**Background**
Bottlers, cement works and building-material plants stack whole pallet layers, kegs and crates that are too heavy for ordinary robots. They need a heavy palletizing robot that stands on the floor between conveyors and pallets. We are a specialist machine builder and sell through dealers, whose fitters install and repair the robots with a crane and hand tools.

**Goals**
- Carry 470 kg, gripper included, at a reach of 3,150 mm from the robot's upright axis.
- Keep the load level and set it down at any heading.
- Serve places all round the robot, with no dead sector.
- Swing at 75°/s or faster with the full load.
- Hold the load where it is when the power fails.
- Catch a runaway swing mechanically, even at full load, reach and speed. Whatever is spent must be replaceable without lifting the robot apart.
- Let a fitter change any motor without taking off a limb, and recover the taught positions afterwards.

**Constraints**
- Volume: 400 robots a year.
- Mass: 2,150 kg.
- Foot: within 1,150 mm square. The floor plate takes eight M24 bolts in four pairs; each pair is 220 mm apart and lies 482 mm from the centre. Two 20 mm pins, at (55, −482) and (−55, 482) mm from the centre, seen from above, locate the robot.
- Tool face: ISO 9409-1-160-11-M12, with a clear way of at least 50 mm through its middle for air hoses.
- Supply: a separate cabinet on three-phase 400 V holds the amplifiers. Its cables plug in at the foot.
- Dust and splashing water: IP65 for motors, gearboxes and electronics.
- Our shop machines and assembles. Work approaching 2 m in length doesn't fit our mill, and our grinder takes off no more than 0.5 mm.

---

**What 470 kg at 3,150 mm asks**

The load weighs 470 × 9.81 = 4,610 N. With the shoulder on the upright axis it would pull with 14.5 kN m. I put the shoulder 500 mm forward, so its lever is 2,650 mm and its moment 12.2 kN m. With the limbs' own weight I estimate 19.8 kN m at the shoulder, 8.4 at the elbow and 2.0 at the wrist. The swing axis carries no standing torque, only acceleration.

**Five axes, not six**

A level load needs swing (A1), shoulder (A2), elbow (A3), wrist tilt (A5) and tool turn (A6). A forearm roll would add a drive that palletizing never uses; 50 kg placed 1.5 m from the shoulder costs 0.7 kN m. Parallel rods could keep the flange level without a wrist motor, but they add two long rods and their pivots along the arm. I drive A5 and let the controller slave it to A2 and A3. The lengths add up to the reach: 500 + 1,300 + 1,050 + 300 = 3,150 mm.

**Taking weight off the shoulder**

Through a ratio of 264 at 85%, 19.8 kN m would ask 88 N m of a motor just to lift slowly. A dead weight 500 mm behind the shoulder that gives 12 kN m would weigh about 2.5 t. A hydraulic cylinder working against nitrogen does it in a small space.

Bore 80 and rod 35 leave 4,064 mm² on the rod side. The crank pin sits 200 mm from A2, at dead centre when the arm is upright. With the arm level the rod is 221 mm out and pulls 64 kN on a lever of 196 mm, a little over 12 kN m. At the top pressure of 175 bar the rod carries 71 kN; over the 24 mm thread relief that is 157 MPa, in hardened shaft steel. This is plain tension: the thread is also tightened to 420 N m, and the sum with preload, notch and fatigue has to be done before release. A contact gauge opens the stop circuit below 120 bar.

**Drives, axis by axis**

Ordinary planetary gears with 3 arcminutes of play would let the load wander 2.3 mm at 2,650 mm. I buy two-stage cycloidal reducers, which share the load over 40 to 52 pins and bring their own main bearings.

| Axis | Ratio | Standing load | Rated | Brake at the joint |
|---|---|---|---|---|
| A2 | 264 | 10.1 kN m beside the cylinder | 12 kN m | 29 kN m |
| A3 | 290 | 8.4 kN m | 10 kN m | 31.9 kN m |
| A5 | 180 | 2.0 kN m | 2.7 kN m | 4.5 kN m |

A2's brake is 110 N m × 264 = 29 kN m, so it holds the arm even with the cylinder empty. At full reach the cylinder leaves A2 about 7.4 kN m; the 10.1 comes with the arm leaning right back, where cylinder and load pull the same way. A1 turns at 76°/s, which is 12.7 rpm; through 209 its motor runs at 2,650 rpm, under its 3,600. A1 is rated 4.9 kN m and peaks at 12.2. A6 is rated 0.98 kN m.

Two motor frames cover all five axes: 190 mm for A1 to A3, with a stack 24 mm longer on A2, and 160 mm for the wrist. On A2, A3 and A5 the motor lies on the joint's axis. A1 and A6 must stay hollow, so their motors stand 165 and 120 mm to the side and drive through a spur pair. That leaves 90 mm clear for cables in A1 and 60 mm for hoses in A6.

**Limbs: iron low down, aluminium far out**

At 400 a year, patterns pay and welded boxes would cost too many hours. Base, gear housing, column and upper arm are ductile iron. Forearm and wrist housing are A356, because they hang furthest from the shoulder; the same walls in iron would weigh over two and a half times as much. Walls are 22 mm in base and column, 20 in the upper arm and 17 in the forearm. The castings have 1.5° of draft on most faces and 3 mm of stock on milled seats.

The upper arm is about 1.8 m long and doesn't fit the mill. Its reducer seats are therefore flat and proud, with 0.45 mm for the grinder. Bored pilots are out of reach, so a dowel and a diamond pin locate each reducer, and the cored openings stay raw, at least 3.5 mm clear of the cases.

In the aluminium elbow, 16 M16 screws hold A3's carrier on a radius of 123 mm. At 115 kN each and a friction of 0.15 they hold 33.9 kN m, only 6% more than the brake. That friction is assumed, and scatter in tightening and settling in warm aluminium are left out, so the joint isn't yet shown to outlast the brake; its least clamping force has to be worked out. Washers 36 mm across keep the pressure on the aluminium at 148 MPa.

**A full turn, and a stop behind it**

A fixed lug meeting a fixed block can't allow a whole turn. Here a lug under the gear housing pushes a loose steel ring, whose nose runs from one crash damper to the other. The axis gets ±185°, and the dampers are met at ±187°.

A damper takes 110 kN × 125 mm = 13.75 kJ. At 84°/s arm and rotor would carry an estimated 9 kJ, and the motor's peak adds 12.2 kN m over 0.34 rad, or 4.1 kJ; that would leave only 5% in hand. A stronger damper would load lug, ring and posts harder, so I limit A1 to 76°/s instead, in its amplifier, whatever the controller asks. Arm and rotor then carry 9 × (76 / 84)² = 7.4 kJ, the sum is 11.5 kJ, and a damper has 20% in hand. It is changed behind the sheet-steel jacket, with the column in place.

A2 and A3 have polyurethane buffers at both ends. A5 has one at its upper end only. These end a slow overrun.

**Other pieces and how they are made**

Shafts, pins, the cable tube and the tool flange are turned, and ground where bearings or seals run. Pinions and wheels are hobbed and case-hardened 16MnCr5. Jacket, screens and covers are laser-cut sheet. Motor housings and caps are sand-cast A356; the flat rear shields are turned from 6061.

**Cables**

Bringing five resolvers and five thermistors down to the foot would take 40 thin cores through A1. A converter board on the column reads them and sends one data cable down. The motor cores run loose through A1: 185° over 610 mm is about 300° a metre, which fine-stranded wire bears. One conduit loops round shoulder and elbow; at the elbow a thinner one beside it feeds A3's motor, and another thin one goes on to the wrist.

**Assembly and service**

Motors are built on the bench. The base takes the cable tube, A1's reducer, the stop ring, gear housing and column. The upper arm arrives with both its reducers; forearm, wrist, counterbalance and cables follow. The cylinder is pinned empty and charged last.

Each motor unbolts from its own seat. On A2, A3 and A5 the sun gear comes out with it, so the oil is drained and the limb propped first. For A2 the cylinder's pressure is let off too, or it could lift the unloaded arm. Every axis has a notch that a gauge pin finds, and the board stores its true angle.

**Check against the brief**

- 470 kg at 3,150 mm: met on standing torque. A2 and A3 are tightest, each at 84% of its rating. A shut motor without a fan may give only about 10.8 kN m at A2 and 9.8 at A3 for hours, so heating is to be tested, as are the strength of the castings and the reducers' main bearings under the tilting load.
- Level load: met only while A2 + A3 lies between −70° and 115°, because A5 turns from −115° to +70°; the controller must keep to that. Any heading: met; A6 turns ±350°.
- All-round service: met, 370°.
- Swing speed: met, 76°/s, for the middle of a long move; at full reach the peak torque needs 7.4 / 12.2 = 0.61 rad, or 35°, to get there.
- Holding without power: met from standstill on every axis that carries weight; the brakes of A2, A3 and A5 hold 29, 31.9 and 4.5 kN m against 19.8 (cylinder empty), 8.4 and 2.0. For a power failure at full speed it isn't shown, as the brakes' grip after such a stop is open (see below).
- Runaway swing: not yet shown; to be tested. By the sum a damper has 20% in hand at 76°/s. The motor itself could reach 103°/s, which is too much for a damper, so the monitor named below must guard A1's speed limit too.
- Motor change and recovered positions: met by layout; accuracy to be tested.
- Mass 2,150 kg: missed. I estimate 2,435 kg, 13% over; the column with its two motors and gearing is the heaviest group, at about 1,130 kg. The iron castings must lose these 285 kg before release, first in the 22 mm walls of column and base; how thin those may get has to be worked out for strength and stiffness.
- Foot: met, 1,042 mm square, on the given bolts and pins.
- Tool face and hose way: met, 60 mm clear.
- Supply: met, with plugs at the back of the base.
- IP65: to be tested. It covers motors, gearboxes and the converter's box; the cable ways in the castings are open.

Two weak spots I don't accept:
- The buffers of A2, A3 and A5 can't stop a hit at full speed and load.
- Only the controller keeps the folded wrist off the column.

Before release both need a safety-rated monitor of angle and speed, converter board included, that works apart from the controller, cuts the motors and closes the brakes in time. These are holding brakes, so their stopping distances and their grip after a stop from full speed have to be worked out and tested; that may cost some speed near the limits.

The model doesn't have the changes due before release yet: it still has the heavy iron castings and the tight conduit bends, and it lacks the monitor.

Two more points stay open:
- The conduits bend tighter than is usual at the far ends of A2 and A5, by estimate 95 mm against 149 at A2, so they will wear sooner. They need longer loops, or a conduit made for that bend.
- An upper-arm seat that doesn't clean up within 0.45 mm must go to an outside boring mill. The foundry has to say how true it can cast the seats, and the machine builder whether outside work is allowed; both are still open.

design.py (build123d, millimetres) builds the pieces and their assembly, and ends with product, the parts list, where each made piece names the folder of its shop programs. Its other words: bodies: what moves as one, the first standing still; joins: how the copies of a body hold; joints: a tree, each at 0 in the pose drawn; stops: copies that meet at the end of a range; loops: pins that close a linkage; couples: gears, screws, belts and cables; followers: pushed along until they touch; order: each copy with the way it comes from, and how far; show: about six seconds of the product at work; stands: false if it is held, hung or bolted down; mounted: what a wall, door or bench holds; pushed: stays until it is moved on; yearly: how many are made in a year; spec: the ratings, loads, sizes and flows of such a product; drives: what moves each axis; tools: tool points with their payload; harnesses: wires and cables with their ends, holds and runs, cut to length. Part 1 of 5:

FILE: design.py
"""Heavy palletizing robot: five driven axes, 470 kg at a reach of 3150 mm."""
import math
from collections import defaultdict
from functools import cache
from typing import NamedTuple

from build123d import *


class Holes(NamedTuple):
    """Like holes in a face whose normal points out of the metal."""
    face: Plane
    points: list
    d: float
    depth: float
    pitch: float = 0          # of the thread, if they are tapped
    sink: tuple = (0, 0)      # counterbore: diameter, depth
    through: bool = False
    reamed: bool = False
    cone: float = 0           # diameter of a 90 degree countersink


class Seat(NamedTuple):
    """A round machined face: its diameter, the cored opening in it, and the height of its pilot bore, if it has one."""
    face: Plane
    d: float
    opening: float = 0
    wall: float = 0


class Reducer(NamedTuple):
    """A two-stage cycloidal reducer. Depths count from the carrier's face."""
    carrier_d: float
    body_d: float
    flange_d: float
    length: float
    nose: float               # depth at which the case begins
    flange: tuple             # depths of the case flange's two faces
    plate: float              # thickness of the carrier's bolting plate
    race: float               # section of the main bearings
    disc: float               # nominal width of each cycloidal disc
    pins: tuple               # number, circle radius, pin diameter, eccentricity
    gears: tuple              # module, sun teeth, planet teeth
    cam_d: float
    bore: float
    case_bolts: tuple         # number, circle radius, thread, length
    carrier_bolts: tuple      # angles, circle radius, thread, length
    rings: tuple              # bores of the O-rings in the carrier's face and under the case's flange
    clocked: float = 0        # angle of the diamond pin that clocks the carrier in its pilot, if it has one


class Socket(NamedTuple):
    """An angled receptacle. Its square flange is screwed on first; a union nut then draws the head onto the flange's collar."""
    d: int
    flange: float
    spacing: float            # of the flange's four screws
    screw: int
    collar: float
    head_d: float
    rise: float               # from the flange's seat to the plug's axis
    reach: float              # from the head's axis to its mouth
    way: float                # the leads' hole under it


class Frame(NamedTuple):
    """A servomotor's frame size."""
    width: float
    spigot_d: float
    bolt_r: float
    bolt: int
    stator_d: float
    rotor_d: float
    stack: tuple              # where the laminations begin and end
    tie_r: float
    brake_d: float
    sockets: tuple            # for power and for signals: the receptacle, and its y
    longer: float = 0         # added to the stack; shield, brake and cap move back by it


class Gauge(NamedTuple):
    """A mastering point. With its axis at the angle, the cartridge's pin drops into the notch on the next link."""
    on: str
    face: Plane
    pin: float                # from the cartridge's seat to the tip of its pin at rest
    notch_on: str
    angle: float


def level(z, x=0, y=0, way=1):
    """A level face that looks up (1) or down (-1)."""
    return Plane((x, y, z), x_dir=(1, 0, 0), z_dir=(0, 0, way))


def side(y, x=0, z=0, way=1):
    """A face that looks to the robot's left (1) or right (-1)."""
    return Plane((x, y, z), x_dir=(1, 0, 0), z_dir=(0, way, 0))


def end(x, y=0, z=0, way=1):
    """A face that looks forward (1) or back (-1)."""
    return Plane((x, y, z), x_dir=(0, way, 0), z_dir=(way, 0, 0))


def radial(r, angle, z):
    """A face that looks away from the z axis."""
    return Plane((*polar(r, angle), z), x_dir=(0, 0, 1), z_dir=(*polar(1, angle), 0))


def flipped(face):
    return Plane(face.origin, x_dir=face.x_dir, z_dir=-face.z_dir)


def polar(r, angle):
    return r * math.cos(math.radians(angle)), r * math.sin(math.radians(angle))


def circle_of(count, r, start=0):
    return [polar(r, start + 360 * k / count) for k in range(count)]


def corners(x, y):
    return [(x, y), (-x, y), (-x, -y), (x, -y)]


def tapped(face, points, d, depth, pitch=0, through=False):
    return Holes(face, points, d, depth, pitch or PITCH[d], through=through)


def clear(face, points, thread, depth, sunk=0):
    return Holes(face, points, CLEARANCE[thread], depth, 0, (COUNTERBORE[thread], sunk) if sunk else (0, 0), True)


def case_points(r):
    return circle_of(r.case_bolts[0], r.case_bolts[1], 180 / r.case_bolts[0])


def dowel_holes(face, points):
    return Holes(face, points, DOWEL[0], DOWEL[1] / 2 + 1, reamed=True)


def case_dowels(face, r):
    """On the upper arm each case is located by a round dowel, and clocked by a diamond pin opposite."""
    return dowel_holes(face, circle_of(2, r.case_bolts[1], 90))


def carrier_pin(face, r, way=1):
    """The hole for the diamond pin in a carrier (1), or in the seat that faces it (-1)."""
    return dowel_holes(face, [polar(r.carrier_bolts[1], way * r.clocked)])


def carrier_points(r):
    return [polar(r.carrier_bolts[1], a) for a in r.carrier_bolts[0]]


def motor_points(f):
    return circle_of(4, f.bolt_r, 45)


def rim_face(centre, r, angle, y):
    """A face that looks away from a level axis."""
    (x, z), (u, w) = polar(r, angle), polar(1, angle)
    return Plane((centre[0] + x, y, centre[1] + z), x_dir=(0, 1, 0), z_dir=(u, 0, w))


def tangent_face(centre, r, angle, y, way):
    """A face of a stop that swings about a level axis: it looks along its path."""
    x, z = polar(r, angle)
    u, w = polar(way, angle + 90)
    return Plane((centre[0] + x, y, centre[1] + z), x_dir=(0, 1, 0), z_dir=(u, 0, w))


# ---- Axes. Each link has x along it, y to the robot's left, and its origin on its own axis.
SHOULDER_X, SHOULDER_Z = 500, 1045
ARM_LENGTH, FOREARM_LENGTH = 1300, 1050
WRIST_X, WRIST_DROP = 300, 257.5
A1, A2, A3 = 63, -119, 99
A5 = -A2 - A3                      # keeps the flange level
# The controller also narrows A3 by A2, so that the wrist misses the column, and slaves A5 to both; here each has one fixed range
LIMITS = {"A1": (-185, 185), "A2": (-130, 20), "A3": (0, 155), "A5": (-115, 70), "A6": (-350, 350)}
PAYLOAD_KG = 470

# ---- Standards: ISO 261 pitches, ISO 273 holes, ISO 4762 heads (diameter, key)
PITCH = {3: 0.5, 4: 0.7, 5: 0.8, 6: 1, 8: 1.25, 10: 1.5, 12: 1.75, 16: 2, 20: 2.5, 24: 3}
CLEARANCE = {3: 3.4, 4: 4.5, 5: 5.5, 6: 6.6, 8: 9, 10: 11, 12: 13.5, 16: 17.5, 20: 22, 24: 26}
COUNTERBORE = {5: 10, 6: 11, 8: 15, 10: 18, 12: 20, 16: 26, 20: 33, 24: 48}
CAP_HEAD = {3: (5.5, 2.5), 4: (7, 3), 5: (8.5, 4), 6: (10, 5), 8: (13, 6), 10: (16, 8), 12: (18, 10), 16: (24, 14), 20: (30, 17)}
BUTTON_HEAD = {5: (9.5, 3), 6: (10.5, 4), 8: (14, 5)}     # ISO 7380
DOWEL = (12, 36)                   # ISO 2338
DIAMOND = (11.96, 2, 9)            # a diamond pin's head: over its two lands, their width, and across the relief
CENTRE = [(0, 0)]
STOCK = 3                          # left on cast faces for the mill
# The upper arm is too long for the mill, so it has no pilots: its flat seats are ground, and dowels locate the reducers. The seats stand proud, and one that
# has not cleaned up may go 3 deeper: the room under each reducer and the rod eye's spacer allow it, and the holes are drilled from the seats
ARM_STOCK, ARM_ROOM = 0.45, 6
DRAFT = 1.5
WALL = 22                          # of base and column
LEAN = math.tan(math.radians(DRAFT))
PLAY = 0.05                        # off the diameter of a spigot that slides into its pilot
PRESS = 0.02                       # interference of a bearing's ring on its seat
WARM_PRESS, SHRINK = 0.03, 0.2     # interference in aluminium of the 6206, which is clamped as well, and of a stator, which is still tight 80 K warmer
LEAD = 1                           # lead-in chamfer
RUN_OUT = 3                        # pitches drilled beyond a blind thread
CORD, CORD_GROOVE = 2, (2.65, 1.5)     # a static O-ring, and its groove's width and depth: squeezed by 25%
# Washers and rings: bore, diameter, thickness
WASHERS = {"Hardened washer": (17, 36, 6), "Heavy washer": (10.5, 25, 4), "Washer M10": (10.5, 20, 2), "Washer M12": (13, 24, 2.5), "Floor washer": (25, 44, 4),
           "Sealing washer": (6.7, 11, 1), "Brake shim": (22.1, 30, 1), "Circlip": (28.6, 37, 1.5), "Snap ring": (102.7, 109.5, 2.5)}
BEARING_SPRING = (42, 51, 2)       # bore, diameter, fitted height
NUT, LUG_GAP = (8, 13, 6.8), 1.5   # ISO 4032: thread, key, height; the room for an earth lug under it

# ---- Reducers
R1 = Reducer(440, 495, 570, 175, 14, (33, 90), 32, 26, 32, (40, 229, 18, 4), (3, 44, 46), 76, 132, (24, 267.5, 16, 65), (tuple(range(-135, 136, 18)), 175, 16, 80), (None, 505))
R2 = Reducer(370, 410, 480, 186, 14, (125, 165), 32, 24, 40, (48, 187, 14, 3), (2, 16, 88), 80, 54, (24, 225, 16, 65), (tuple(range(10, 360, 20)), 155, 16, 65), (260, 424))
R3 = Reducer(280, 280, 390, 164, 12, (12, 119), 26, 18, 32, (52, 156, 10, 2), (1.5, 14, 78), 60, 48, (24, 171, 12, 50),
             (tuple(a + b for a in range(0, 360, 90) for b in (-27, -9, 9, 27)), 123, 16, 55), (170, 315), 38)
R5 = Reducer(250, 270, 322, 115, 12, (25, 55), 24, 16, 19, (40, 117, 9, 2), (1.5, 16, 72), 50, 48, (16, 148.5, 12, 60),
             (tuple(a + b for a in range(0, 360, 90) for b in (-27, -9, 9, 27)), 113, 10, 55), (170, 275), 45)
R6 = Reducer(170, 205, 258, 110, 2, (2, 36), 22, 12, 19, (52, 86, 5, 1.2), (1.25, 64, 36), 26, 72, (16, 116, 10, 60), (tuple(range(15, 360, 30)), 63, 10, 30), (76, 210))
A1_CASE_SINK = 17                  # the case's screws lie below its flange, on which the stop's dog slides
SUN_SCREW = {"A2": (200, 22), "A3": (150, 0), "A5": (100, 0)}     # the M8 that draws each coaxial sun onto its motor's shaft: length, and depth of its seat
SUN_BORE, SCREW_ROOM = (8.4, 14), (28, 6)     # its hole and counterbore, and the dimple in the link's floor for a head that stands out
MESH_GAP = 0.2                     # between the bought gears' pitch cylinders, and between lobes and pins
A6_DRAIN = tapped(radial(R6.flange_d / 2, 90, -17), CENTRE, 10, 38, 1, True)     # in the case, just above the output seal
CASE_FACE = {"A1": level(490), "A2": side(15), "A3": side(-200, ARM_LENGTH), "A5": side(50, FOREARM_LENGTH), "A6": level(-232.5, WRIST_X, way=-1)}
CARRIER_FACE = {"A1": level(490), "A2": side(15, SHOULDER_X, SHOULDER_Z), "A3": side(-200), "A5": side(50), "A6": CASE_FACE["A6"]}

# ---- Spur stages of the two hollow axes
MODULE, PINION_TEETH, BACKLASH = 2.5, 22, 0.1
PINION_HUB_D, PINION_HUB, PINION_WIDTH, PINION_WASHER_THICK = 44, 22, 29, 3
WHEEL_WIDTH, CENTRE_FLANGE = 26, 9
WHEEL_SINK = 9                     # the wheel's screws end inside the sun's flange, whose underside is a thrust face on A6
WHEEL_LIP = 3                      # the wheel hangs by it on the bearing's outer ring, which the sun's spigot holds from below
SUN_WAY = {"A1": 113, "A6": 73}    # bores of the hollow suns
WHEELS = {"A1": (110, 82, (105, 130, 13)), "A6": (74, 57, (70, 90, 10))}     # teeth, screw circle radius, ball bearing (6821, 6814)
OFFSET = {axis: MODULE * (PINION_TEETH + wheel[0]) / 2 for axis, wheel in WHEELS.items()}
SUN_COLLAR = (90, 2.6)             # with the flange, it holds the A6 sun on its case's thrust plate
WHEEL_DROP = 36                    # from the motor's seat to the wheel's upper face

# ---- Servomotors: z from the flange face to the rear
M23, M40 = Socket(23, 28, 22.6, 3, 20, 26, 24, 34, 16), Socket(40, 40, 32, 4, 32, 37, 30, 46, 26)
LARGE = Frame(190, 180, 107.5, 12, 168, 125, (32, 142), 90, 134, ((M40, 18), (M23, -24)))     # IEC 60072 flange FF215
LONG = LARGE._replace(longer=24)
SMALL = Frame(160, 130, 92.5, 10, 130, 80, (42, 138), 74.5, 84, ((M23, 17), (M23, -17)))
FRAMES = {"Main": LARGE, "Shoulder": LONG, "Wrist": SMALL}
MOTOR_SCREW = {"A1": 40, "A2": 40, "A3": 45, "A5": 40, "A6": 40}     # lengths: 1.6 d of thread in iron, 2 d in aluminium
MOTOR_FACE = {"A1": level(562, -OFFSET["A1"]), "A2": side(100, SHOULDER_X, SHOULDER_Z), "A3": side(-166), "A5": side(85), "A6": level(-45, WRIST_X, OFFSET["A6"])}
MOTOR_TURN = {"A1": -90, "A2": 90, "A3": 0, "A5": -90, "A6": 180}     # where the sockets point
MOTOR_SPIGOT, MOTOR_FLANGE, HOUSING_END, SHIELD_END, MOTOR_LENGTH = 10, 18, 165, 173, 255
FLANGE_CORNER = 14                 # beyond the bolt circle
SHIELD_SPIGOT, SHIELD_HUB_D, CAP_WALL, CAP_CROWN, CAP_SINK = 6, 68, 7, 8, 14
ROTOR_HUB_Z, END_TURNS, AIR_GAP = (42, 138), 14, 1
ROTOR_HUB_D, ROTOR_RIM, ROTOR_DISH = 56, 15, 40           # a large rotor is dished at both ends
FRONT_BEARING, FRONT_BEARING_Z = (30, 62, 16), 6          # 6206
REAR_BEARING, REAR_BEARING_Z = (25, 52, 15), 156          # 6205
BEARING_CAP, CAP_SCREWS = (54, 80, 3), circle_of(4, 35.5, 45)     # clamps the 6206, which fixes the shaft and so the brake's gap
BEARING_CAP_Z = FRONT_BEARING_Z + FRONT_BEARING[2]
CIRCLIP_GROOVE = (WASHERS["Circlip"][0], FRONT_BEARING_Z - 1.6, FRONT_BEARING_Z)     # DIN 471
SHIELD_HUB_Z, SHIELD_FLOOR = 153, REAR_BEARING_Z + REAR_BEARING[2] + BEARING_SPRING[2]     # the rear bearing slides against a spring
SHIELD_SEAT = Seat(level(SHIELD_FLOOR, way=-1), REAR_BEARING[1] + 0.03, REAR_BEARING[1] - 8, SHIELD_FLOOR - SHIELD_HUB_Z)
SHAFT_SEAL = (30, 47, 7)
SHAFT_D, SHAFT_SHOULDER, SHAFT_TIP = 28, -12, -62
ROTOR_SEAT_D, BRAKE_SEAT_D, RESOLVER_SEAT_D = 36, 22, 17
BRAKE_Z, RESOLVER_Z, RESOLVER_D = (179, 205, 218), (224, 244), 52
KEY, KEY_DEPTH, KEY_Z = (8, 7, 36), 4, -38                # DIN 6885 A
BRAKE_KEY, BRAKE_KEY_DEPTH, BRAKE_KEY_Z = (6, 6, 20), 3.5, 204
BRAKE_HUB_Z, BRAKE_GAP = 192, 0.3     # the hub goes home on a shim, picked by the depth from the yoke's face to the shaft's shoulder
LEAD_BUSH, LEAD_ANGLE, EARTH_ANGLE, LUG_THICK = (9.6, 12, 20), 38, 84, 1     # the leads' ways through the shield, and its earth screw
O_CORD, O_GROOVE = 3, (4, 2.5)
CAP_PLUG = tapped(level(MOTOR_LENGTH), CENTRE, 16, CAP_CROWN, 1.5, True)
SOCKET_Z, SOCKET_SINK, SOCKET_FLAT, SOCKET_WALL, SOCKET_PLATE, SOCKET_COLLAR = 220, 6, 42, 13, 3, 8

# ---- Base
FOOTPRINT, PAD_WIDTH, PAD_TOP, BASE_PARTING = 1042, 326, 47, 30
FLOOR_BOLT, FLOOR_BOLT_SIZE = (482, 110), (24, 49, 36, 15)     # thread, length, key, head; what lies in the floor is left off
LIFTING_R = 492                    # an eye of 90 turns 5 clear of the wall
FLOOR_PINS = [(55, FLOOR_BOLT[0]), (-55, -FLOOR_BOLT[0])]     # for the floor plate's round and flattened pin
FOOT_R, JACKET_R, JACKET_Z, JACKET_SHEET = 505, 436, (100, 518), 2
DECK_Z, TOWER_R, TOWER_FLOOR = 128, 290, (262, 284)
DECK_RIB_AT, DECK_RIB = (343, 90, 14), (154, 20)          # two ribs tie each pad to the tower
WINDOW_WIDTH, WINDOW_Z, WINDOWS = 235, (36, 88), range(45, 360, 90)
SCREEN_X, SCREEN_Z, SCREEN_WIDTH, SCREEN_SHEET = (335, 375), (14, 106), 300, 2     # the black sheet behind each window
SCREEN_SCREWS = [(350, y) for y in (-90, 0, 90)]
DUCT_X, DUCT_HALF, DUCT_TOP = -440, 135, 290              # the connector duct
PANEL_FACE, PANEL_SIZE, PANEL_SHEET, PANEL_OPENING = end(DUCT_X, z=200, way=-1), (256, 164), 5, (200, 110)
MOTOR_INLET, DATA_INLET, EARTH_BOLT = (0, 12), (-50, -32), (50, -32)
INLET_CUT_OUT, INLET_SCREWS = (112, 35), corners(65, 16)     # heavy-duty housing, size 24B
JACKET_SCREW_Z, JACKET_SCREWS = 114, (0, 84, -84, 96, -96, 152, -152)
JACKET_ARC, JACKET_NOTCH = 179.6, (39, 296)               # degrees; the notch's degrees and top
JACKET_SLOT = 10                                          # takes up the scatter of the cast seat
STRAP_Z, STRAP_SIZE, STRAP_ANGLE = 490, (10, 30, 8), 2.5  # degrees long, high, thick
STRAP_HOLES = [tapped(radial(JACKET_R - JACKET_SHEET, a, 0), CENTRE, 6, STRAP_SIZE[2] + 1, through=True) for a in (STRAP_ANGLE, -STRAP_ANGLE)]
PANEL_HOLES = [tapped(level(PANEL_SHEET, *MOTOR_INLET), INLET_SCREWS, 4, PANEL_SHEET, through=True), tapped(level(PANEL_SHEET), [DATA_INLET], 20, PANEL_SHEET, 1.5, True),
               tapped(level(PANEL_SHEET), [EARTH_BOLT], 8, PANEL_SHEET, through=True)]
TUBE_D, TUBE_BORE, TUBE_FLANGE, TUBE_TOP = 110, 90, (160, 12), 580
TUBE_SEAL, SLEEVE_SEAL = (100, 120, 12), (68, 90, 10)     # their tracks are smaller than the bearings that pass over them
BUFFER, BUFFER_STUD = (45, 35), (12, 18)     # diameter and height; thread and length
OVERRUN = 2                        # degrees from a limit to where the buffer touches
# A1's trailing stop: a lug under the gear housing takes the nose of a ring, the dog, from one crash damper to the other.
# At full load, reach and speed arm and rotor carry 7.4 kJ, and the motor's peak torque adds 4.1 over the 19 degrees of the stroke; a damper takes
# 110 kN x 125 = 13.7 kJ and is then changed behind the jacket. Lug, nose and posts stay elastic.
STOP_SIDE = Rot(0, 0, 45)
DAMPER, DAMPER_DOME = (56, 175), 40     # diameter and length; radius of its head
DAMPER_R, DAMPER_Z, DAMPER_LEAN = 368, 464, 9.5     # where the nose meets it; it lies along the chord of its stroke
DOG_RING, DOG_THICK, DOG_NOSE = (R1.body_d + 2, 564), 25, (395, 16)     # bore and diameter; the nose's radius and degrees
DOG_Z, DOG_LIFT, DOG_HOLE = CASE_FACE["A1"].origin.Z - R1.flange[0], 1, 32     # its underside, its play under the keepers, and a way for the column bolts' driver
A1_LUG = (288, 334, 9)             # radii and degrees
DOG_SWING = LIMITS["A1"][1] + OVERRUN - 180 + (A1_LUG[2] + DOG_NOSE[1]) / 2
DOG_AT = 4.5
POST_DRAFT, POST_ARC = 1, (52, 76)     # degrees; each post stands between these angles from that middle
# A damper's post, from the middle of its seat: tops, and outlines as (outward, back), of the buttressed head and of the web to the tower
DAMPER_POST = {492: [(32, 0), (28, 26), (12, 28), (-25, 130), (-50, 121), (-15, 26), (-32, 26), (-32, 0)], 392: [(-24, 1), (-24, 25), (-108, 2), (-102, -21)]}
DAMPER_SEATS = [Plane(STOP_SIDE * Rot(0, 0, way * (DOG_SWING + DOG_NOSE[1] / 2)) * Pos(DAMPER_R, way * DAMPER_DOME, DAMPER_Z) * Rot(0, 0, way * DAMPER_LEAN)
                      * Rot(-way * POST_DRAFT, 0, 0) * side(way * (DAMPER[1] - DAMPER_DOME), way=-way).location) for way in (1, -1)]
ZERO_POST, ZERO_POST_SIZE = level(368, 150, -340), (25, 148)     # carries A1's notch
DRIVER_HOLE = (0, 326)             # a straight driver goes up through the deck to each of the column's bolts as A1 is turned
BASE_TOP = CASE_FACE["A1"].offset(-R1.flange[1])
BASE_SEATS = [Seat(BASE_TOP, 2 * TOWER_R + 10, R1.body_d - 2 * STOCK), Seat(BASE_TOP.offset(-22), R1.body_d, R1.body_d - 2 * STOCK, 22),
              Seat(level(TOWER_FLOOR[1]), TUBE_FLANGE[0] + 20, TUBE_D - 2 * STOCK), Seat(level(TOWER_FLOOR[0] - 1), TUBE_D, TUBE_D - 2 * STOCK, 23), Seat(ZERO_POST, 50)]
BASE_HOLES = {
    "floor": clear(level(PAD_TOP), corners(*FLOOR_BOLT) + corners(*FLOOR_BOLT[::-1]), 24, PAD_TOP, 2),
    "lifting": tapped(level(PAD_TOP), circle_of(4, LIFTING_R), 24, PAD_TOP, through=True)._replace(sink=(50, 2)),     # for DIN 580 eyebolts or fork pockets, which come off on site
    "pins": Holes(level(0, way=-1), FLOOR_PINS, 20, 25, reamed=True),
    "driver": Holes(level(DECK_Z + 1), [DRIVER_HOLE], 40, WALL + 2, through=True),
    **{f"damper {k}": tapped(face, CENTRE, BUFFER_STUD[0], BUFFER_STUD[1] + 3) for k, face in enumerate(DAMPER_SEATS)},
    "post": Holes(ZERO_POST, CENTRE, 16, 32, reamed=True),
    **{f"screen {a}": tapped(level(DECK_Z).rotated((0, 0, a)), SCREEN_SCREWS, 8, DECK_Z - SCREEN_Z[1], through=True) for a in WINDOWS},
    "case": tapped(BASE_TOP, case_points(R1), 16, 29),
    "tube": tapped(level(TOWER_FLOOR[1]), circle_of(4, 69, 45), 6, 12),
    "panel": tapped(PANEL_FACE, corners(116, 70), 6, 14),
    **{f"jacket {a}": tapped(radial(JACKET_R - JACKET_SHEET, a, JACKET_SCREW_Z), CENTRE, 6, 14) for a in JACKET_SCREWS}}

# ---- A1 gear housing, between the reducer and the column
HUB_D, RIM_D, RIM_Z, CHAMBER_D, CHAMBER_TOP, BAY_D = 530, 690, (515, 545), 296, 530, 76
COLUMN_BOLTS = circle_of(24, DRIVER_HOLE[1], 7.5)
COLUMN_DOWEL = [(0, 314)]          # a diamond pin, which clocks the column on its pilot
KEEPER_R, KEEPER = (244, 275), (44, 20)     # three ribs keep the dog down: radii of their milled faces; length and width
KEEPER_Z = DOG_Z + DOG_THICK + DOG_LIFT
AIR_DOME = (76, 146, 548, 250)     # radii, top and degrees of the air room over the oil, which the breather vents
# The carrier's O-ring lies in a pear-shaped groove round chamber and pinion bay, inside all the bolts: radii of its middle line
PEAR_R, PEAR_DEPTH = (CHAMBER_D / 2 + 8, BAY_D / 2 + 7), 2.3
GEAR_TOP = level(MOTOR_FACE["A1"].origin.Z)
PILOT = 10                         # depth of the pilots that take the carriers
GEAR_HOUSING_SEATS = [Seat(flipped(CARRIER_FACE["A1"]), R1.carrier_d, CHAMBER_D, PILOT), Seat(GEAR_TOP, HUB_D + 20, 108),
                      Seat(MOTOR_FACE["A1"].offset(-MOTOR_SPIGOT - 1), LARGE.spigot_d, BAY_D, MOTOR_SPIGOT + 1),
                      Seat(GEAR_TOP.offset(-TUBE_SEAL[2]), TUBE_SEAL[1], 108, TUBE_SEAL[2])]
GEAR_HOUSING_HOLES = {
    "carrier": clear(GEAR_TOP, carrier_points(R1), 16, 72, 17),
    "column": clear(level(RIM_Z[0], way=-1), COLUMN_BOLTS, 16, 30, 2),
    "motor": tapped(MOTOR_FACE["A1"], motor_points(LARGE), 12, 22.5),
    "breather": tapped(GEAR_TOP, [(100, 0)], 16, GEAR_TOP.origin.Z - AIR_DOME[2], 1.5, True),     # the oil goes in here, to the middle of the wheel's teeth by dipstick
    "drain": Holes(level(RIM_Z[1]), [(-290, 0)], 12, RIM_Z[1] - RIM_Z[0], through=True),     # for water, at the lowest place of the column's well
    "dowel": dowel_holes(level(RIM_Z[1]), COLUMN_DOWEL)}

# ---- Counterbalance: z along the cylinder from its rear pivot, y along the pivots
# Oil on the rod side (4064 mm2) is filled to 138 bar against 7.5 l of nitrogen with the arm upright. With the arm level the rod is 221 out
# and pulls 64 kN on a lever of 196: 12.4 of the 19.8 kN m at full reach. The pressure is 175 bar at most. The stroke is 286 of 319, so
# that the shoulder's buffer is flat before the piston meets the head.
PIVOT_X, PIVOT_Z, BALANCE_Y = -420, 850, -356
CRANK_ANGLE = 102                  # on the upper arm: at dead centre when that stands upright
CRANK_PIN = polar(200, CRANK_ANGLE)
EYE_BEARING, PIN_D, SPACER = (50, 80, 40), 50, (60, 32)
# The crank pin's shoulder clamps this bearing on a spacer, which is faced to the measured gap so that the rod lies in the rear pivot's plane
ROD_BEARING, ROD_SPACER = (45, 75, 40), (54, 65)     # the spacer's nose, and its body, which nests in the rod eye until the pin is in
REAR_EYE, ROD_EYE = (170, 98, 92, 66), (112, 50, 50, 100)     # diameter, width, and the neck's width and reach
BARREL_D, BARREL_BORE, BARREL_SPIGOT, BARREL_THREAD, BARREL_NOSE = 100, 80, (88, 8), (95, 2, 27), (90, 45)
HEAD_Z, HEAD_D, HEAD_NOSE, HEAD_ARM, ARM_Z, PORT_BOSS_D = (435, 530), 122, (56, 18), (176, 44), (466, 522), 56
ROD_D, ROD_THREAD, PISTON_LENGTH, PISTON_TO_PIN = 35, (27, 2, 36), 65, 580
# Piston and eye are each drawn to 420 N m against two flats, on a neck that the seals pass without touching
ROD_NECK, ROD_FLATS = (33, -121), (27, -120, -104)     # diameter and z of its start; key, from and to
BOOT_LENGTH, BOOT_FOLD = 82, 6
ROD_SEAL, GUIDE_BUSH, PISTON_SEAL, CHAMBER = (35, 45, 8), (35, 39, 20), (70, 80, 8), (52, 506)
ROD_SEAL_Z, ROD_LAND, WIPER = 529, 35.3, (35, 45, 7)     # behind the bush, which runs in the oil: a closed groove to ISO 5597, then a wiper's seat to ISO 6195
BACK_UP, SEAL_LEAD = 1.4, (1, 3.5)     # thickness of the barrel's back-up ring; rise and length of the ramps that the seals go over
VENT_Z = 88                        # the dry side of the piston breathes through a hole that looks down
BARREL_CLIPS, CLIP_EYE, CONTACT_CABLE_D = (130, 260, 390), polar(BARREL_D / 2 + 4, 125), 4.5     # hold the cable of the gauge's contact
ACCUMULATOR_D, ACCUMULATOR_X, ACCUMULATORS = 166, 142, {"Lower accumulator": (286, 20), "Upper accumulator": (386, 60)}     # lengths of shell and gas valve
HEAD_PORTS = [end(way * HEAD_ARM[0], z=sum(ARM_Z) / 2, way=way) for way in (-1, 1)]
HEAD_HOLES = [tapped(level(ARM_Z[0], way=-1), [(ACCUMULATOR_X, 0), (-ACCUMULATOR_X, 0)], 30, 17, 1.5),
              *[h for port in HEAD_PORTS for h in (Holes(port, CENTRE, 18.5, HEAD_ARM[0] - 22, through=True), tapped(port, CENTRE, 20, 15, 1.5))]]
ROD_EYE_THREAD = tapped(level(-ROD_EYE[3], way=-1), CENTRE, ROD_THREAD[0], ROD_THREAD[2] + 4, ROD_THREAD[1])

# ---- Column
DISC_R, SKIRT_R, DISC_Z = 455, 443, (522, 546, 570, 584)
HOUSING_R, HOUSING_Y, RING_R, RING_FLOOR, POCKET_R, POCKET_FLOOR = 298, (-100, 245), 282, 214, 185, 55
# Ribs: x, z, and the y of the left edge, of the wall behind it and of the right edge
ROOF_RIB = [(470, 1312, 236, 160, -80), (380, 1284, 245, 150, -92), (250, 1206, 245, 130, -104), (110, 1122, 245, 160, -160), (-35, 1035, 245, 160, -180), (-180, 956, 240, 160, -180),
            (-295, 914, 228, 160, -178), (-420, 890, 200, 150, -170)]
MIDDLE_RIB = [(305, 1005, 226, 60, -40), (225, 976, 254, 135, -40), (130, 922, 280, 160, -40), (-1, 854, 290, 164, -40), (-150, 801, 282, 164, -40), (-305, 772, 256, 164, -40), (-420, 770, 222, 160, -40)]
LOWER_RIB = [(452, 856, 226, 44, -40), (350, 812, 262, 50, -40), (275, 780, 290, 105, -40), (162, 742, 328, 158, -40), (30, 705, 340, 164, -40), (-118, 683, 326, 164, -40), (-320, 660, 250, 164, -40)]
FRONT_RIB = [(680, 836, 150, 44, -80), (600, 792, 222, 44, -80), (520, 748, 255, 44, -80), (420, 680, 290, 44, -80), (335, 622, 300, 44, -80), (250, 564, 305, 44, -80)]
RIB_EDGE, RIB_BLEND = 18, 14
HULL_LEFT = [(-440, 165), (-200, 168), (60, 170), (200, 160), (275, 118), (312, 50)]
HULL_RIGHT, HULL_BEND = [(400, -92), (230, -92), (90, -169), (-440, -169)], 220
# Tail: z, rear x, front x, right y, left y
TAIL_ROWS = [(560, -535, -170, -182, 272), (655, -548, -195, -182, 264), (750, -532, -225, -182, 248), (845, -497, -275, -182, 222), (905, -450, -330, -176, 200)]
WELL_X, WELL_HALF = (-300, 130), 146
PIVOT_BOSS_Y = (BALANCE_Y + EYE_BEARING[2] / 2 + SPACER[1], 222)
WIRE_WINDOW = (-325, 665, 130, 100)     # x, z, size
WALL_CLAMPS = [(-170, 900), (-20, 745)]     # x, z
RING_GUSSETS, HULL_BLEND = (81, 193, 248), 40
BOX_FACE, BOX_SIZE, BOX_WALL, BOX_LID = side(-176, -20, 700, -1), (206, 176, 55), 8, 3     # the resolver converter's box; it is opened with A2 at +20
BOX_CORNER = (15, 10)              # chamfer and radius of the pocket round each lid screw
GASKET, REBATE = (3.7, 3), (4, 2)  # width and height of the lid's foam, and of its seat in the rim
BOX_SCREWS, LID_SCREWS = corners(42, 72), corners(95, 80)
BOARD_SIZE, BOARD_AT, BOARD_SCREWS = (100, 130, 1.6), (32, 0, 15), corners(45, 61)
BOARD_PLUGS, GLAND_Z = {"A3": -47.5, "A5": -28.5, "A6": -9.5, "A1": 9.5, "A2": 28.5, "data": 47.5}, 21
BOX_HOLES = {
    "column": clear(level(BOX_WALL), BOX_SCREWS, 6, BOX_WALL),
    "board": tapped(level(BOX_WALL, BOARD_AT[0]), BOARD_SCREWS, 3, 4.5),
    "lid": tapped(level(BOX_SIZE[2]), LID_SCREWS, 5, 12),
    "glands": tapped(end(-BOX_SIZE[0] / 2, z=GLAND_Z, way=-1), [(-y, 0) for y in BOARD_PLUGS.values()], 12, BOX_WALL, 1.5, True)}
SIGNAL_CABLE_D = 5.5
STOP_R, STOP_Y, STOP_ARC = 295, -128, (-116, -67)
STOP_LUG = (48, 70, 53)            # width, length and height of the lugs that the buffers meet squarely, with their whole face
SHOULDER_LUGS = [tangent_face((SHOULDER_X, SHOULDER_Z), STOP_R, angle - limit + way * OVERRUN, STOP_Y, way).offset(BUFFER[1]) for angle, limit, way in zip(STOP_ARC, LIMITS["A2"][::-1], (-1, 1))]
COLUMN_SEATS = [Seat(level(RIM_Z[1], way=-1), RIM_D + 20, HUB_D - 2 * STOCK), Seat(level(RIM_Z[1] + 15, way=-1), HUB_D, HUB_D - 2 * STOCK, 15),
                Seat(flipped(CARRIER_FACE["A2"]), R2.carrier_d, 150, PILOT),
                Seat(MOTOR_FACE["A2"], 270, 150), Seat(MOTOR_FACE["A2"].offset(-MOTOR_SPIGOT - 1), LARGE.spigot_d, 150, MOTOR_SPIGOT + 1),
                Seat(side(PIVOT_BOSS_Y[0], PIVOT_X, PIVOT_Z, -1), 140, PIN_D - 2 * STOCK), Seat(side(PIVOT_BOSS_Y[0] + 70, PIVOT_X, PIVOT_Z, -1), PIN_D, PIN_D - 2 * STOCK, 70),
                Seat(side(PIVOT_BOSS_Y[1], PIVOT_X, PIVOT_Z), 84, PIN_D - 2 * STOCK), Seat(side(PIVOT_BOSS_Y[1] - 50, PIVOT_X, PIVOT_Z), PIN_D, PIN_D - 2 * STOCK, 50)]
COLUMN_HOLES = {
    "housing": tapped(level(RIM_Z[1], way=-1), COLUMN_BOLTS, 16, 30),
    "dowel": dowel_holes(level(RIM_Z[1], way=-1), [(x, -y) for x, y in COLUMN_DOWEL]),
    "carrier": clear(side(POCKET_FLOOR + 2, SHOULDER_X, SHOULDER_Z), carrier_points(R2), 16, 42, 2),
    "motor": tapped(MOTOR_FACE["A2"], motor_points(LARGE), 12, 22.5),
    "box": tapped(BOX_FACE, BOX_SCREWS, 6, 14),
    "tooling": clear(level(DISC_Z[3]), [polar(410, a) for a in (65, 115, -65, -115)], 8, 34),
    "vents": clear(level(DISC_Z[3] + 12), [(x, y) for x in range(-110, 80, 20) for y in (-195, -215)], 8, 25)}     # under the converter box

# ---- Upper arm. Rows: x, right y, left y, lower z, upper z, crown of the right and of the left side, and how much narrower the right side is
ARM_ROWS = [(0, -502, -165, -280, 280, 60, 20, 62), (145, -508, -169, -254, 260, 56, 32, 60), (290, -511, -179, -220, 238, 50, 42, 52),
            (435, -513, -190, -194, 219, 46, 44, 46), (580, -513, -201, -175, 205, 44, 42, 42), (725, -512, -218, -161, 194, 42, 40, 40),
            (870, -509, -254, -153, 188, 42, 34, 38), (1015, -503, -299, -160, 191, 42, 22, 32), (1160, -494, -328, -194, 203, 42, 9, 20), (1300, -482, -326, -210, 210, 42, 8, 12)]
ARM_WALL, ARM_CORNER = 20, 26
FOOT_DISC_R, FOOT_DISC_Y, FOOT_FLOOR = 300, (-238, -155), -195
HEAD_CUP_R, HEAD_BOLT_Y, HEAD_BOSS, BOLT_BOSS_D = 190, -346, (154, -382), 20
FOOT_SCOOP = [(34, -560), (22, -420), (-8, -310), (-70, -252), (-170, -236)]
HEAD_SCOOP = [(1085, -560), (1150, -482), (1250, -414), (1380, -372), (1540, -356)]
LUG_R, LUG_Y, LUG_BOSS_Y = 76, (-452, -410), -322
LUG_BLEND = {40: [(-492, 84), (-484, 120), (-450, 204)], -70: [(-450, 140), (-450, 146), (-448, 160)]}     # from the hood down to the cheek: at each x, its y and z
PIN_COVER, PIN_COVER_SCREWS = (120, 4), circle_of(4, 42, 15)
PIN_SEAT, PIN_CORE, PIN_STOCK = 58, (36, 98), 0.5     # depth of the bore in the boss, the core behind it, and what the drills leave to grind
ROD_WAY = (62, 122, 90)            # the rod eye's way through the hood: angle, width across and along the pin
ROD_WAY_R = 25                     # round its floor
CRANK_BOSS, CRANK_BOSS_NOSE, CRANK_BOSS_ROOT = (90, 132, 140), 20, 20     # diameters at face, shoulder and foot; length of the cone; radius at the foot
CRANK_RELIEF = (263, 32, 50)       # cored into the disc's rim behind that boss: radius from A2, diameter and depth
ARM_PADS, ARM_PAD, ARM_PAD_Y, GROOVE = (195, 985), (72, 146), -516, (262, 915, 52, 11)
ARM_GUSSETS, STOP_BRIDGE = ((300, 83), (280, -63)), (1015, 10, -216)     # the bridge under the elbow stop: x, z, y
ARM_BOSSES = [side(-204, 972, z) for z in (26, 96)]       # beside the bridge, tapped for a dress pack
ELBOW_STOP, ELBOW_POST = (288, 162, -140), 60             # radius, angle and y of the elbow buffer's seat; its post's thickness
STRETCH_STOP = (225, 170, -238)    # the same for the stretched elbow, in the gap beside the reducer
ARM_FOOT, ARM_HEAD = CASE_FACE["A2"].offset(-R2.flange[1]), CASE_FACE["A3"].offset(-R3.flange[1])
ARM_SEATS = [Seat(face, r.flange_d + 2) for face, r in ((ARM_FOOT, R2), (ARM_HEAD, R3))]
ARM_CORES = (R2.body_d + 7, R3.body_d + 10)     # they stay as cast: 3.5 or more clear of each case, and as far inside its O-ring
LUG_BOSS = side(LUG_BOSS_Y, *CRANK_PIN, -1)
LUG_SEAT = Seat(LUG_BOSS, 92)
LUG_FACE = side(LUG_Y[0], *CRANK_PIN, -1)
PIN_BORES = [Holes(LUG_FACE, CENTRE, PIN_D, LUG_Y[1] - LUG_Y[0] + 1), Holes(LUG_BOSS, CENTRE, ROD_BEARING[0], PIN_SEAT)]
ARM_HOLES = {
    "foot": tapped(ARM_FOOT, case_points(R2), 16, 29),
    "head": clear(side(HEAD_BOLT_Y, ARM_LENGTH, way=-1), case_points(R3), 12, 27),
    "A2 dowel": case_dowels(ARM_FOOT, R2),
    "A3 dowel": case_dowels(ARM_HEAD, R3),
    "pin": tapped(LUG_BOSS.offset(-PIN_CORE[1]), CENTRE, 16, 28),
    "pin cover": tapped(LUG_FACE, PIN_COVER_SCREWS, 8, 19),
    **{f"boss {k}": tapped(face, CENTRE, 8, 14) for k, face in enumerate(ARM_BOSSES)},
    **{f"pad {x}": tapped(side(ARM_PAD_Y, x, way=-1), [(0, 40), (0, -40)], 8, 12) for x in ARM_PADS}}

# ---- Forearm, with rows as for the upper arm
FOREARM_ROWS = [(0, -200, 160, -240, 240, 28, 78, 0), (70, -199, 157, -229, 240, 30, 76, 0), (170, -192, 143, -178, 236, 34, 70, 0), (300, -176, 118, -112, 224, 40, 62, 0),
                (450, -162, 92, -73, 207, 42, 52, 0), (600, -156, 68, -66, 189, 40, 42, 0), (750, -160, 40, -94, 174, 38, 28, 0),
                (880, -168, 6, -138, 167, 42, 14, 0), (980, -173, -9, -160, 165, 45, 7, 0), (1050, -174, -10, -165, 165, 46, 6, 0)]
FOREARM_WALL, FOREARM_CORNER = 17, 26
COVER_D, COVER_Y, COVER_SHEET, COVER_SCREWS = 294, 92, 3, [polar(140, a) for a in (90, 180, 270)]
LOAD_PADS = ((-70, 262), (312, 240))   # x and top of the two pads for the supplementary load
TIP_WINDOW, SIDE_HOLE, CABLE_SLOT = (1030, 35, 180, 104), (806, 27, 62), (385, 55, 80, 70)     # x, z, size
HOLDER_REACH, HOLDER_TAB = 64, 12   # the conduit holder over the cable slot
SIDE_PAD, SIDE_PAD_SIZE, TIP_BOSSES = side(-181, 308, 62, -1), (58, 124), [side(-160, 1155, 60, -1), side(-150, 1190, 24, -1)]
HOLDER_FACE = side(SIDE_PAD.origin.Y, CABLE_SLOT[0] - HOLDER_REACH, CABLE_SLOT[1], -1)
HOLDER_BORE, HOLDER_BLOCK, HOLDER_SCREW_Y = 31, (44, 60, 20), 22     # it is split, and shuts after the plugs have passed
HOLDER_SCREWS = [(way * HOLDER_SCREW_Y, 0) for way in (1, -1)]
ELBOW_LUGS = [tangent_face((0, 0), r, angle + limit + way * OVERRUN, y, way).offset(BUFFER[1]) for (r, angle, y), limit, way in zip((STRETCH_STOP, ELBOW_STOP), LIMITS["A3"], (-1, 1))]
# A5's stop: the drive's peak puts 40 kN on the peg: 270 MPa in the peg, 130 on its bore, and under 110 at the root of its boss
WRIST_STOP, WRIST_BUFFER = (196, 212, 36), (40, 30)     # radius, angle and y of the seat; the sleeve on the peg
PEG_D, PEG_DEPTH, PEG_HEAD_D = 30, 60, 32
PEG_BOSS, PEG_BUTTRESS = (56, 74, 3), (112, 42)     # diameter, depth and slope; length and depth of the buttress along the load
WRIST_BUFFER_SEAT = Plane(Pos(FOREARM_LENGTH, 0, 0) * side(WRIST_STOP[2], *polar(*WRIST_STOP[:2])).location)
A5_DRAIN = side(-84, FOREARM_LENGTH, -118, -1)
FOREARM_TIP = CASE_FACE["A5"].offset(-R5.flange[1])
FOREARM_SEATS = [Seat(flipped(CARRIER_FACE["A3"]), R3.carrier_d, 110, 8), Seat(side(COVER_Y), COVER_D + 2, 210, 57), Seat(MOTOR_FACE["A3"], 244, 110),
                 Seat(MOTOR_FACE["A3"].offset(-MOTOR_SPIGOT - 1), LARGE.spigot_d, 110, MOTOR_SPIGOT + 1),
                 Seat(FOREARM_TIP, R5.flange_d + 6, R5.body_d - 2 * STOCK), Seat(FOREARM_TIP.offset(-18), R5.body_d, R5.body_d - 2 * STOCK, 18)]
# The carrier's 16 screws stand beside the motor's flange on a web of 27.5. Drawn to 115 kN they put 148 MPa under their washers, and at a friction
# of 0.15 hold 33.9 kN m, more than the brake; pilot and diamond pin keep the mastering.
FOREARM_HOLES = {
    "carrier": clear(MOTOR_FACE["A3"].offset(STOCK), carrier_points(R3), 16, 37)._replace(sink=(WASHERS["Hardened washer"][1] + 1, STOCK + WASHERS["Hardened washer"][2] + 0.5)),
    "pin": carrier_pin(flipped(CARRIER_FACE["A3"]), R3, -1),
    "motor": tapped(MOTOR_FACE["A3"], motor_points(LARGE), 12, 34, through=True),
    "cover": tapped(side(COVER_Y), COVER_SCREWS, 5, 12),
    "drain": clear(side(-163, *SIDE_HOLE[:2], -1), CENTRE, 8, 22),
    "holder": tapped(HOLDER_FACE, CENTRE, 8, 15),
    **{f"dress {k}": tapped(face, CENTRE, 8, 14) for k, face in enumerate(TIP_BOSSES)},
    "case": tapped(FOREARM_TIP, case_points(R5), 12, 33),
    "plug way": Holes(A5_DRAIN.offset(82), CENTRE, 24, 64, through=True),
    "peg": Holes(WRIST_BUFFER_SEAT, CENTRE, PEG_D, PEG_DEPTH + 2),
    **{f"load {x}": tapped(level(z, x, -10), [(0, 35), (0, -35)], 12, 15) for x, z in LOAD_PADS}}

# ---- Wrist
CHEEK_R, CHEEK_Y, CHEEK_RECESS_R = 168, (42, 120), 132
DRUM_R, DRUM_TOP, MOTOR_BOSS_R, MOTOR_FLAT = 131, -60, 108, 84     # the A6 motor's face is milled from so far behind its axis
CHEEK_GROOVE = (137, 154, 96)      # radii, and y of the floor
CHEEK_RIM, CHEEK_RIB = (-CHEEK_R, -138), (-112, -80)     # z of the two webs that tie the cheek's ring to the drum
CHEEK_POCKET = [(0, CHEEK_RIM[1]), (186, CHEEK_RIM[1]), (186, -58), (130, 30), (0, 0)]     # x, z
CHEEK_POCKET_R, CHEEK_COVE_R = 12, 30
WRIST_BORE = 60
WRIST_LUG = tangent_face((0, 0), WRIST_STOP[0], WRIST_STOP[1] + LIMITS["A5"][1] + OVERRUN, CHEEK_Y[0], 1).offset(WRIST_BUFFER[0] / 2)
WRIST_BOTTOM = CASE_FACE["A6"].offset(-R6.flange[1])
WRIST_SEATS = [Seat(flipped(CARRIER_FACE["A5"]), R5.carrier_d, 100, 8), Seat(MOTOR_FACE["A5"], 2 * CHEEK_RECESS_R - 8, 100),
               Seat(MOTOR_FACE["A5"].offset(-MOTOR_SPIGOT - 1), SMALL.spigot_d, 100, MOTOR_SPIGOT + 1),
               Seat(WRIST_BOTTOM, 2 * DRUM_R + 10, R6.body_d - 2 * STOCK), Seat(WRIST_BOTTOM.offset(-18), R6.body_d, R6.body_d - 2 * STOCK, 18),
               Seat(MOTOR_FACE["A6"].offset(-MOTOR_SPIGOT - 1), SMALL.spigot_d, BAY_D, MOTOR_SPIGOT + 1),
               Seat(level(DRUM_TOP - SLEEVE_SEAL[2], WRIST_X), SLEEVE_SEAL[1], 76, 27)]
WRIST_HOLES = {
    "carrier": clear(MOTOR_FACE["A5"], carrier_points(R5), 10, 35),
    "A5 motor": tapped(MOTOR_FACE["A5"], motor_points(SMALL), 10, 23),
    "A6 motor": tapped(MOTOR_FACE["A6"], motor_points(SMALL), 10, 23),
    "case": tapped(WRIST_BOTTOM, case_points(R6), 10, 29),
    "pin": carrier_pin(flipped(CARRIER_FACE["A5"]), R5, -1)}
# Tool flange to ISO 9409-1-160-11-M12; z from the carrier's face
FLANGE_D, FLANGE_THICK, FLANGE_RECESS, SLEEVE_COLLAR = 200, 25, (100, 8), (84, 5)
FLANGE_HOLES = {
    "carrier": clear(level(FLANGE_THICK), carrier_points(R6), 10, FLANGE_THICK, 11),
    "tool": tapped(level(FLANGE_THICK), circle_of(12, 80)[1:], 12, FLANGE_THICK, through=True),
    "dowel": Holes(level(FLANGE_THICK), [(80, 0)], 12, FLANGE_THICK, through=True, reamed=True)}

# ---- Fittings that screw into the castings: the casting and the face
# Oil plugs are tapered and seal in their threads; each gearbox has one at its lowest point
OIL_PLUGS = [("Base", Plane((TOWER_R + 11.4, 0, 302), x_dir=(0, 1, 0), z_dir=(1, 0, LEAN)), 52),     # with the wall's thickness
             *[("Upper arm", side(FOOT_FLOOR, x, z, -1), 20) for x, z in ((-178, 0), (-20, -150))], *[("Upper arm", side(HEAD_BOSS[1], ARM_LENGTH, z, -1), 16) for z in (122, -122)],
             *[("Forearm", face, 16) for face in (side(-84, FOREARM_LENGTH + 20, 35, -1), A5_DRAIN)], ("Wrist housing", level(DRUM_TOP, WRIST_X + 70, -35), 18),
             ("Wrist housing", end(WRIST_X + DRUM_R, z=-112), 30)]
# Mastering: a probe on the cartridge pushes its sprung pin up to 10 out, and finds the bottom of the notch as the axis creeps past.
# Each notch is surveyed once at the works, and its true angle is kept on the converter board.
GAUGE_PINS, GAUGE_GAP = {27: "Zeroing cartridge", 66: "Long zeroing cartridge"}, 3
NOTCH_HEAD, NOTCH_SHANK, NOTCH_CONE = (14, 3), (8, 8), 7
GAUGE_BLOCK = (28, 70, 24)         # A6's cartridge sits in a block under two of the reducer's screws
GAUGE_BLOCK_FACE = Plane(CASE_FACE["A6"] * Pos(-R6.case_bolts[1], 0, -R6.flange[0]))
UNDER_BLOCK = case_points(R6)[7:9]
BLOCK_SCREWS = clear(level(GAUGE_BLOCK[2]), [(x + R6.case_bolts[1], y) for x, y in UNDER_BLOCK], 10, GAUGE_BLOCK[2], 9)
BLOCK_GAUGE = tapped(end(-GAUGE_BLOCK[0] / 2, z=15, way=-1), CENTRE, 8, GAUGE_BLOCK[0], 1, True)

GAUGES = {"A1": Gauge("Column", level(DISC_Z[3] + 4, ZERO_POST.origin.X, ZERO_POST.origin.Y), 66, "Zeroing post", 0),
          "A2": Gauge("Column", rim_face((SHOULDER_X, SHOULDER_Z), 298, 120, STOP_Y), 27, "Upper arm", -120),
          "A3": Gauge("Upper arm", Plane(rim_face((ARM_LENGTH, 0), ELBOW_STOP[0] + 27, *ELBOW_STOP[1:]) * Pos(0, -42)), 66, "Forearm", 90),
          "A5": Gauge("Forearm", rim_face((FOREARM_LENGTH, 0), 201, 168, 62), 27, "Wrist housing", 0)}
# Each notch's seat in its own link; A6's notch is sunk in the tool flange's rim
FROM_GAUGE = {"A1": Pos(), "A2": (Pos(SHOULDER_X, 0, SHOULDER_Z) * Rot(0, GAUGES["A2"].angle, 0)).inverse(), "A3": (Pos(ARM_LENGTH, 0, 0) * Rot(0, GAUGES["A3"].angle, 0)).inverse(), "A5": Pos(-FOREARM_LENGTH, 0, 0)}
NOTCHES = {g.notch_on: Plane(FROM_GAUGE[axis] * g.face.offset(-g.pin - GAUGE_GAP - NOTCH_HEAD[1]).location) for axis, g in GAUGES.items()}
FLANGE_NOTCH = Holes(radial(FLANGE_D / 2, 180, BLOCK_GAUGE.face.origin.Z - R6.flange[0]), CENTRE, 2, 5, cone=NOTCH_CONE)
# The controller brakes before each limit. The buffers end a slow overrun, by hand or with a brake released, and are changed after a hit at speed.
BUFFERS = [*[("Upper arm", tangent_face((0, 0), STOP_R, angle, STOP_Y, way)) for angle, way in zip(STOP_ARC, (-1, 1))],
           *[("Upper arm", tangent_face((ARM_LENGTH, 0), *stop, way)) for stop, way in ((STRETCH_STOP, -1), (ELBOW_STOP, 1))]]
EARTH_COLLAR = 16                  # lifts a lug over the screw heads beside it
EARTH_BOSS = (26, 7)               # on the wrist, so that the stud's hole ends 6 above the oil
EARTH_FACES = {"Base": level(245, -200, 62, -1), "Column": side(134, -250, 860, -1), "Upper arm": side(HEAD_BOLT_Y + 2, ARM_LENGTH - R3.case_bolts[1], way=-1),
               "Forearm": Plane(SIDE_PAD * Pos(0, 42) * Rot(0, 0, 180)), "Wrist housing": Plane(level(DRUM_TOP + EARTH_BOSS[1], WRIST_X - 30, -85) * Rot(0, 0, -70))}
# Harness clamps: casting, bore, seat, its normal, and the way of the bundle
CLAMP_HEIGHT = {43: 40, 32: 28, 18: 20}
CLAMPS = {
    "base": ("Base", 32, (-205, 0, 144), (0, 0, -1), (1, 0, 0)),
    "well": ("Column", 32, (WALL_CLAMPS[0][0], 134, WALL_CLAMPS[0][1]), (0, -1, 0), (-1, 0, 0)),
    "wall": ("Column", 18, (WALL_CLAMPS[1][0], 134, WALL_CLAMPS[1][1]), (0, -1, 0), (1, 0, 0.8)),
    "disc": ("Column", 43, (-30, -415, 578), (0, 0, 1), (1, 0, 0)),
    "foot": ("Upper arm", 43, (ARM_PADS[0], -478, 0), (0, 1, 0), (1, 0, 0)),
    "head": ("Upper arm", 43, (ARM_PADS[1], -472, 0), (0, 1, 0), (1, 0, 0)),
    "elbow": ("Forearm", 43, (235, -176, 165), (0, -1, 0), (1, 0, -0.4)),
    "waist": ("Forearm", 32, (490, -156, 105), (0, -1, 0), (1, 0, -0.35)),
    "tip": ("Forearm", 32, (865, -170, 65), (0, -1, 0), (1, 0, 0)),
    "wrist": ("Wrist housing", 32, (WRIST_X - 78, -55, DRUM_TOP + 7), (0, 0, 1), (0, 1, 0))}
CLAMP_FACE = {name: Plane(at, x_dir=way, z_dir=normal) for name, (_, _, at, normal, way) in CLAMPS.items()}
FOREARM_BOSSES = [*TIP_BOSSES, *[CLAMP_FACE[name] for name in ("elbow", "waist", "tip")]]


def notch_hole(face):
    return Holes(face, CENTRE, NOTCH_SHANK[0], NOTCH_SHANK[1] + 1, reamed=True)


def fitting_holes(casting):
    """The holes of a casting's plugs, cartridges, notches, buffers, earth studs and clamps. Clamps inside a wall are tapped through it."""
    walls = {"well": 38, "wall": 38, "foot": 38, "head": 44, "A1": 30, "A2": 28, "A3": 55, "A5": 25}
    return [*[tapped(face, CENTRE, 16, wall, 1.5, True) for on, face, wall in OIL_PLUGS if on == casting],
            *[tapped(g.face, CENTRE, 8, walls[axis], 1, True) for axis, g in GAUGES.items() if g.on == casting],
            *[notch_hole(face) for on, face in NOTCHES.items() if on == casting],
            *[tapped(face, CENTRE, BUFFER_STUD[0], BUFFER_STUD[1] + 3) for on, face in BUFFERS if on == casting],
            *[tapped(face, CENTRE, 8, 14) for on, face in EARTH_FACES.items() if on == casting],
            *[tapped(CLAMP_FACE[name], CENTRE, 8, walls.get(name, 14), through=name in walls) for name, clamp in CLAMPS.items() if clamp[0] == casting]]


# ---- Features

def turned(profile, on=Plane.XY, mode=Mode.ADD, arc=360, start=0, blend=None):
    """Revolves a profile of (radius, height) about the normal of a face. blend: {corner's number: radius}."""
    across = on.x_dir.rotate(Axis((0, 0, 0), on.z_dir), start)
    with BuildSketch(Plane(on.origin, x_dir=across, z_dir=across.cross(on.z_dir))) as half:
        with BuildLine():
            Polyline(*profile, close=True)
        make_face()
        for k, radius in (blend or {}).items():
            fillet(half.vertices().sort_by_distance((*profile[k], 0))[0], radius)
    revolve(half.sketch.faces(), Axis(on.origin, on.z_dir), arc, mode=mode)


def ring(bore, d, z0, z1, on=Plane.XY, mode=Mode.ADD):
    turned([(bore / 2, z0), (d / 2, z0), (d / 2, z1), (bore / 2, z1)], on, mode)


def boss(face, d, depth, slope=8, mode=Mode.ADD):
    """A cast boss that widens from its face into the wall behind it."""
    turned([(0, 0), (d / 2, 0), (d / 2 + depth * math.tan(math.radians(slope)), -depth), (0, -depth)], face, mode)


def pad(face, width, height, radius, depth, taper=0, mode=Mode.ADD):
    with BuildSketch(face) as outline:
        RectangleRounded(width, height, radius)
    extrude(outline.sketch, abs(depth), dir=face.z_dir * math.copysign(1, depth), taper=taper, mode=mode)


def lug(face, y0, y1, width, length, radius=6):
    """A cast lug behind a face whose x lies along the robot's y: from y0 to y1, so wide across the face, and so long behind it."""
    middle = face.offset(-length / 2).origin
    pad(Plane((middle.X, y0, middle.Z), x_dir=face.z_dir, z_dir=(0, 1, 0)), length, width, radius, y1 - y0)


def drill(*groups):
    for h in groups:
        steps = [(h.d, h.depth), h.sink]
        if h.pitch and not h.through:
            steps.append((tap_drill(h), h.depth + RUN_OUT * h.pitch))
        for d, depth in steps:
            if d:
                with BuildSketch(h.face.offset(LEAD)) as pattern:
                    with Locations(*h.points):
                        Circle(d / 2)
                extrude(pattern.sketch, -depth - LEAD, mode=Mode.SUBTRACT, clean=False)
        for p in h.points if h.cone else ():
            countersink(Plane(h.face * Pos(*p)), h.cone)


def countersink(face, d):
    turned([(0, -d / 2), (d / 2 + LEAD, LEAD), (0, LEAD)], face, Mode.SUBTRACT)
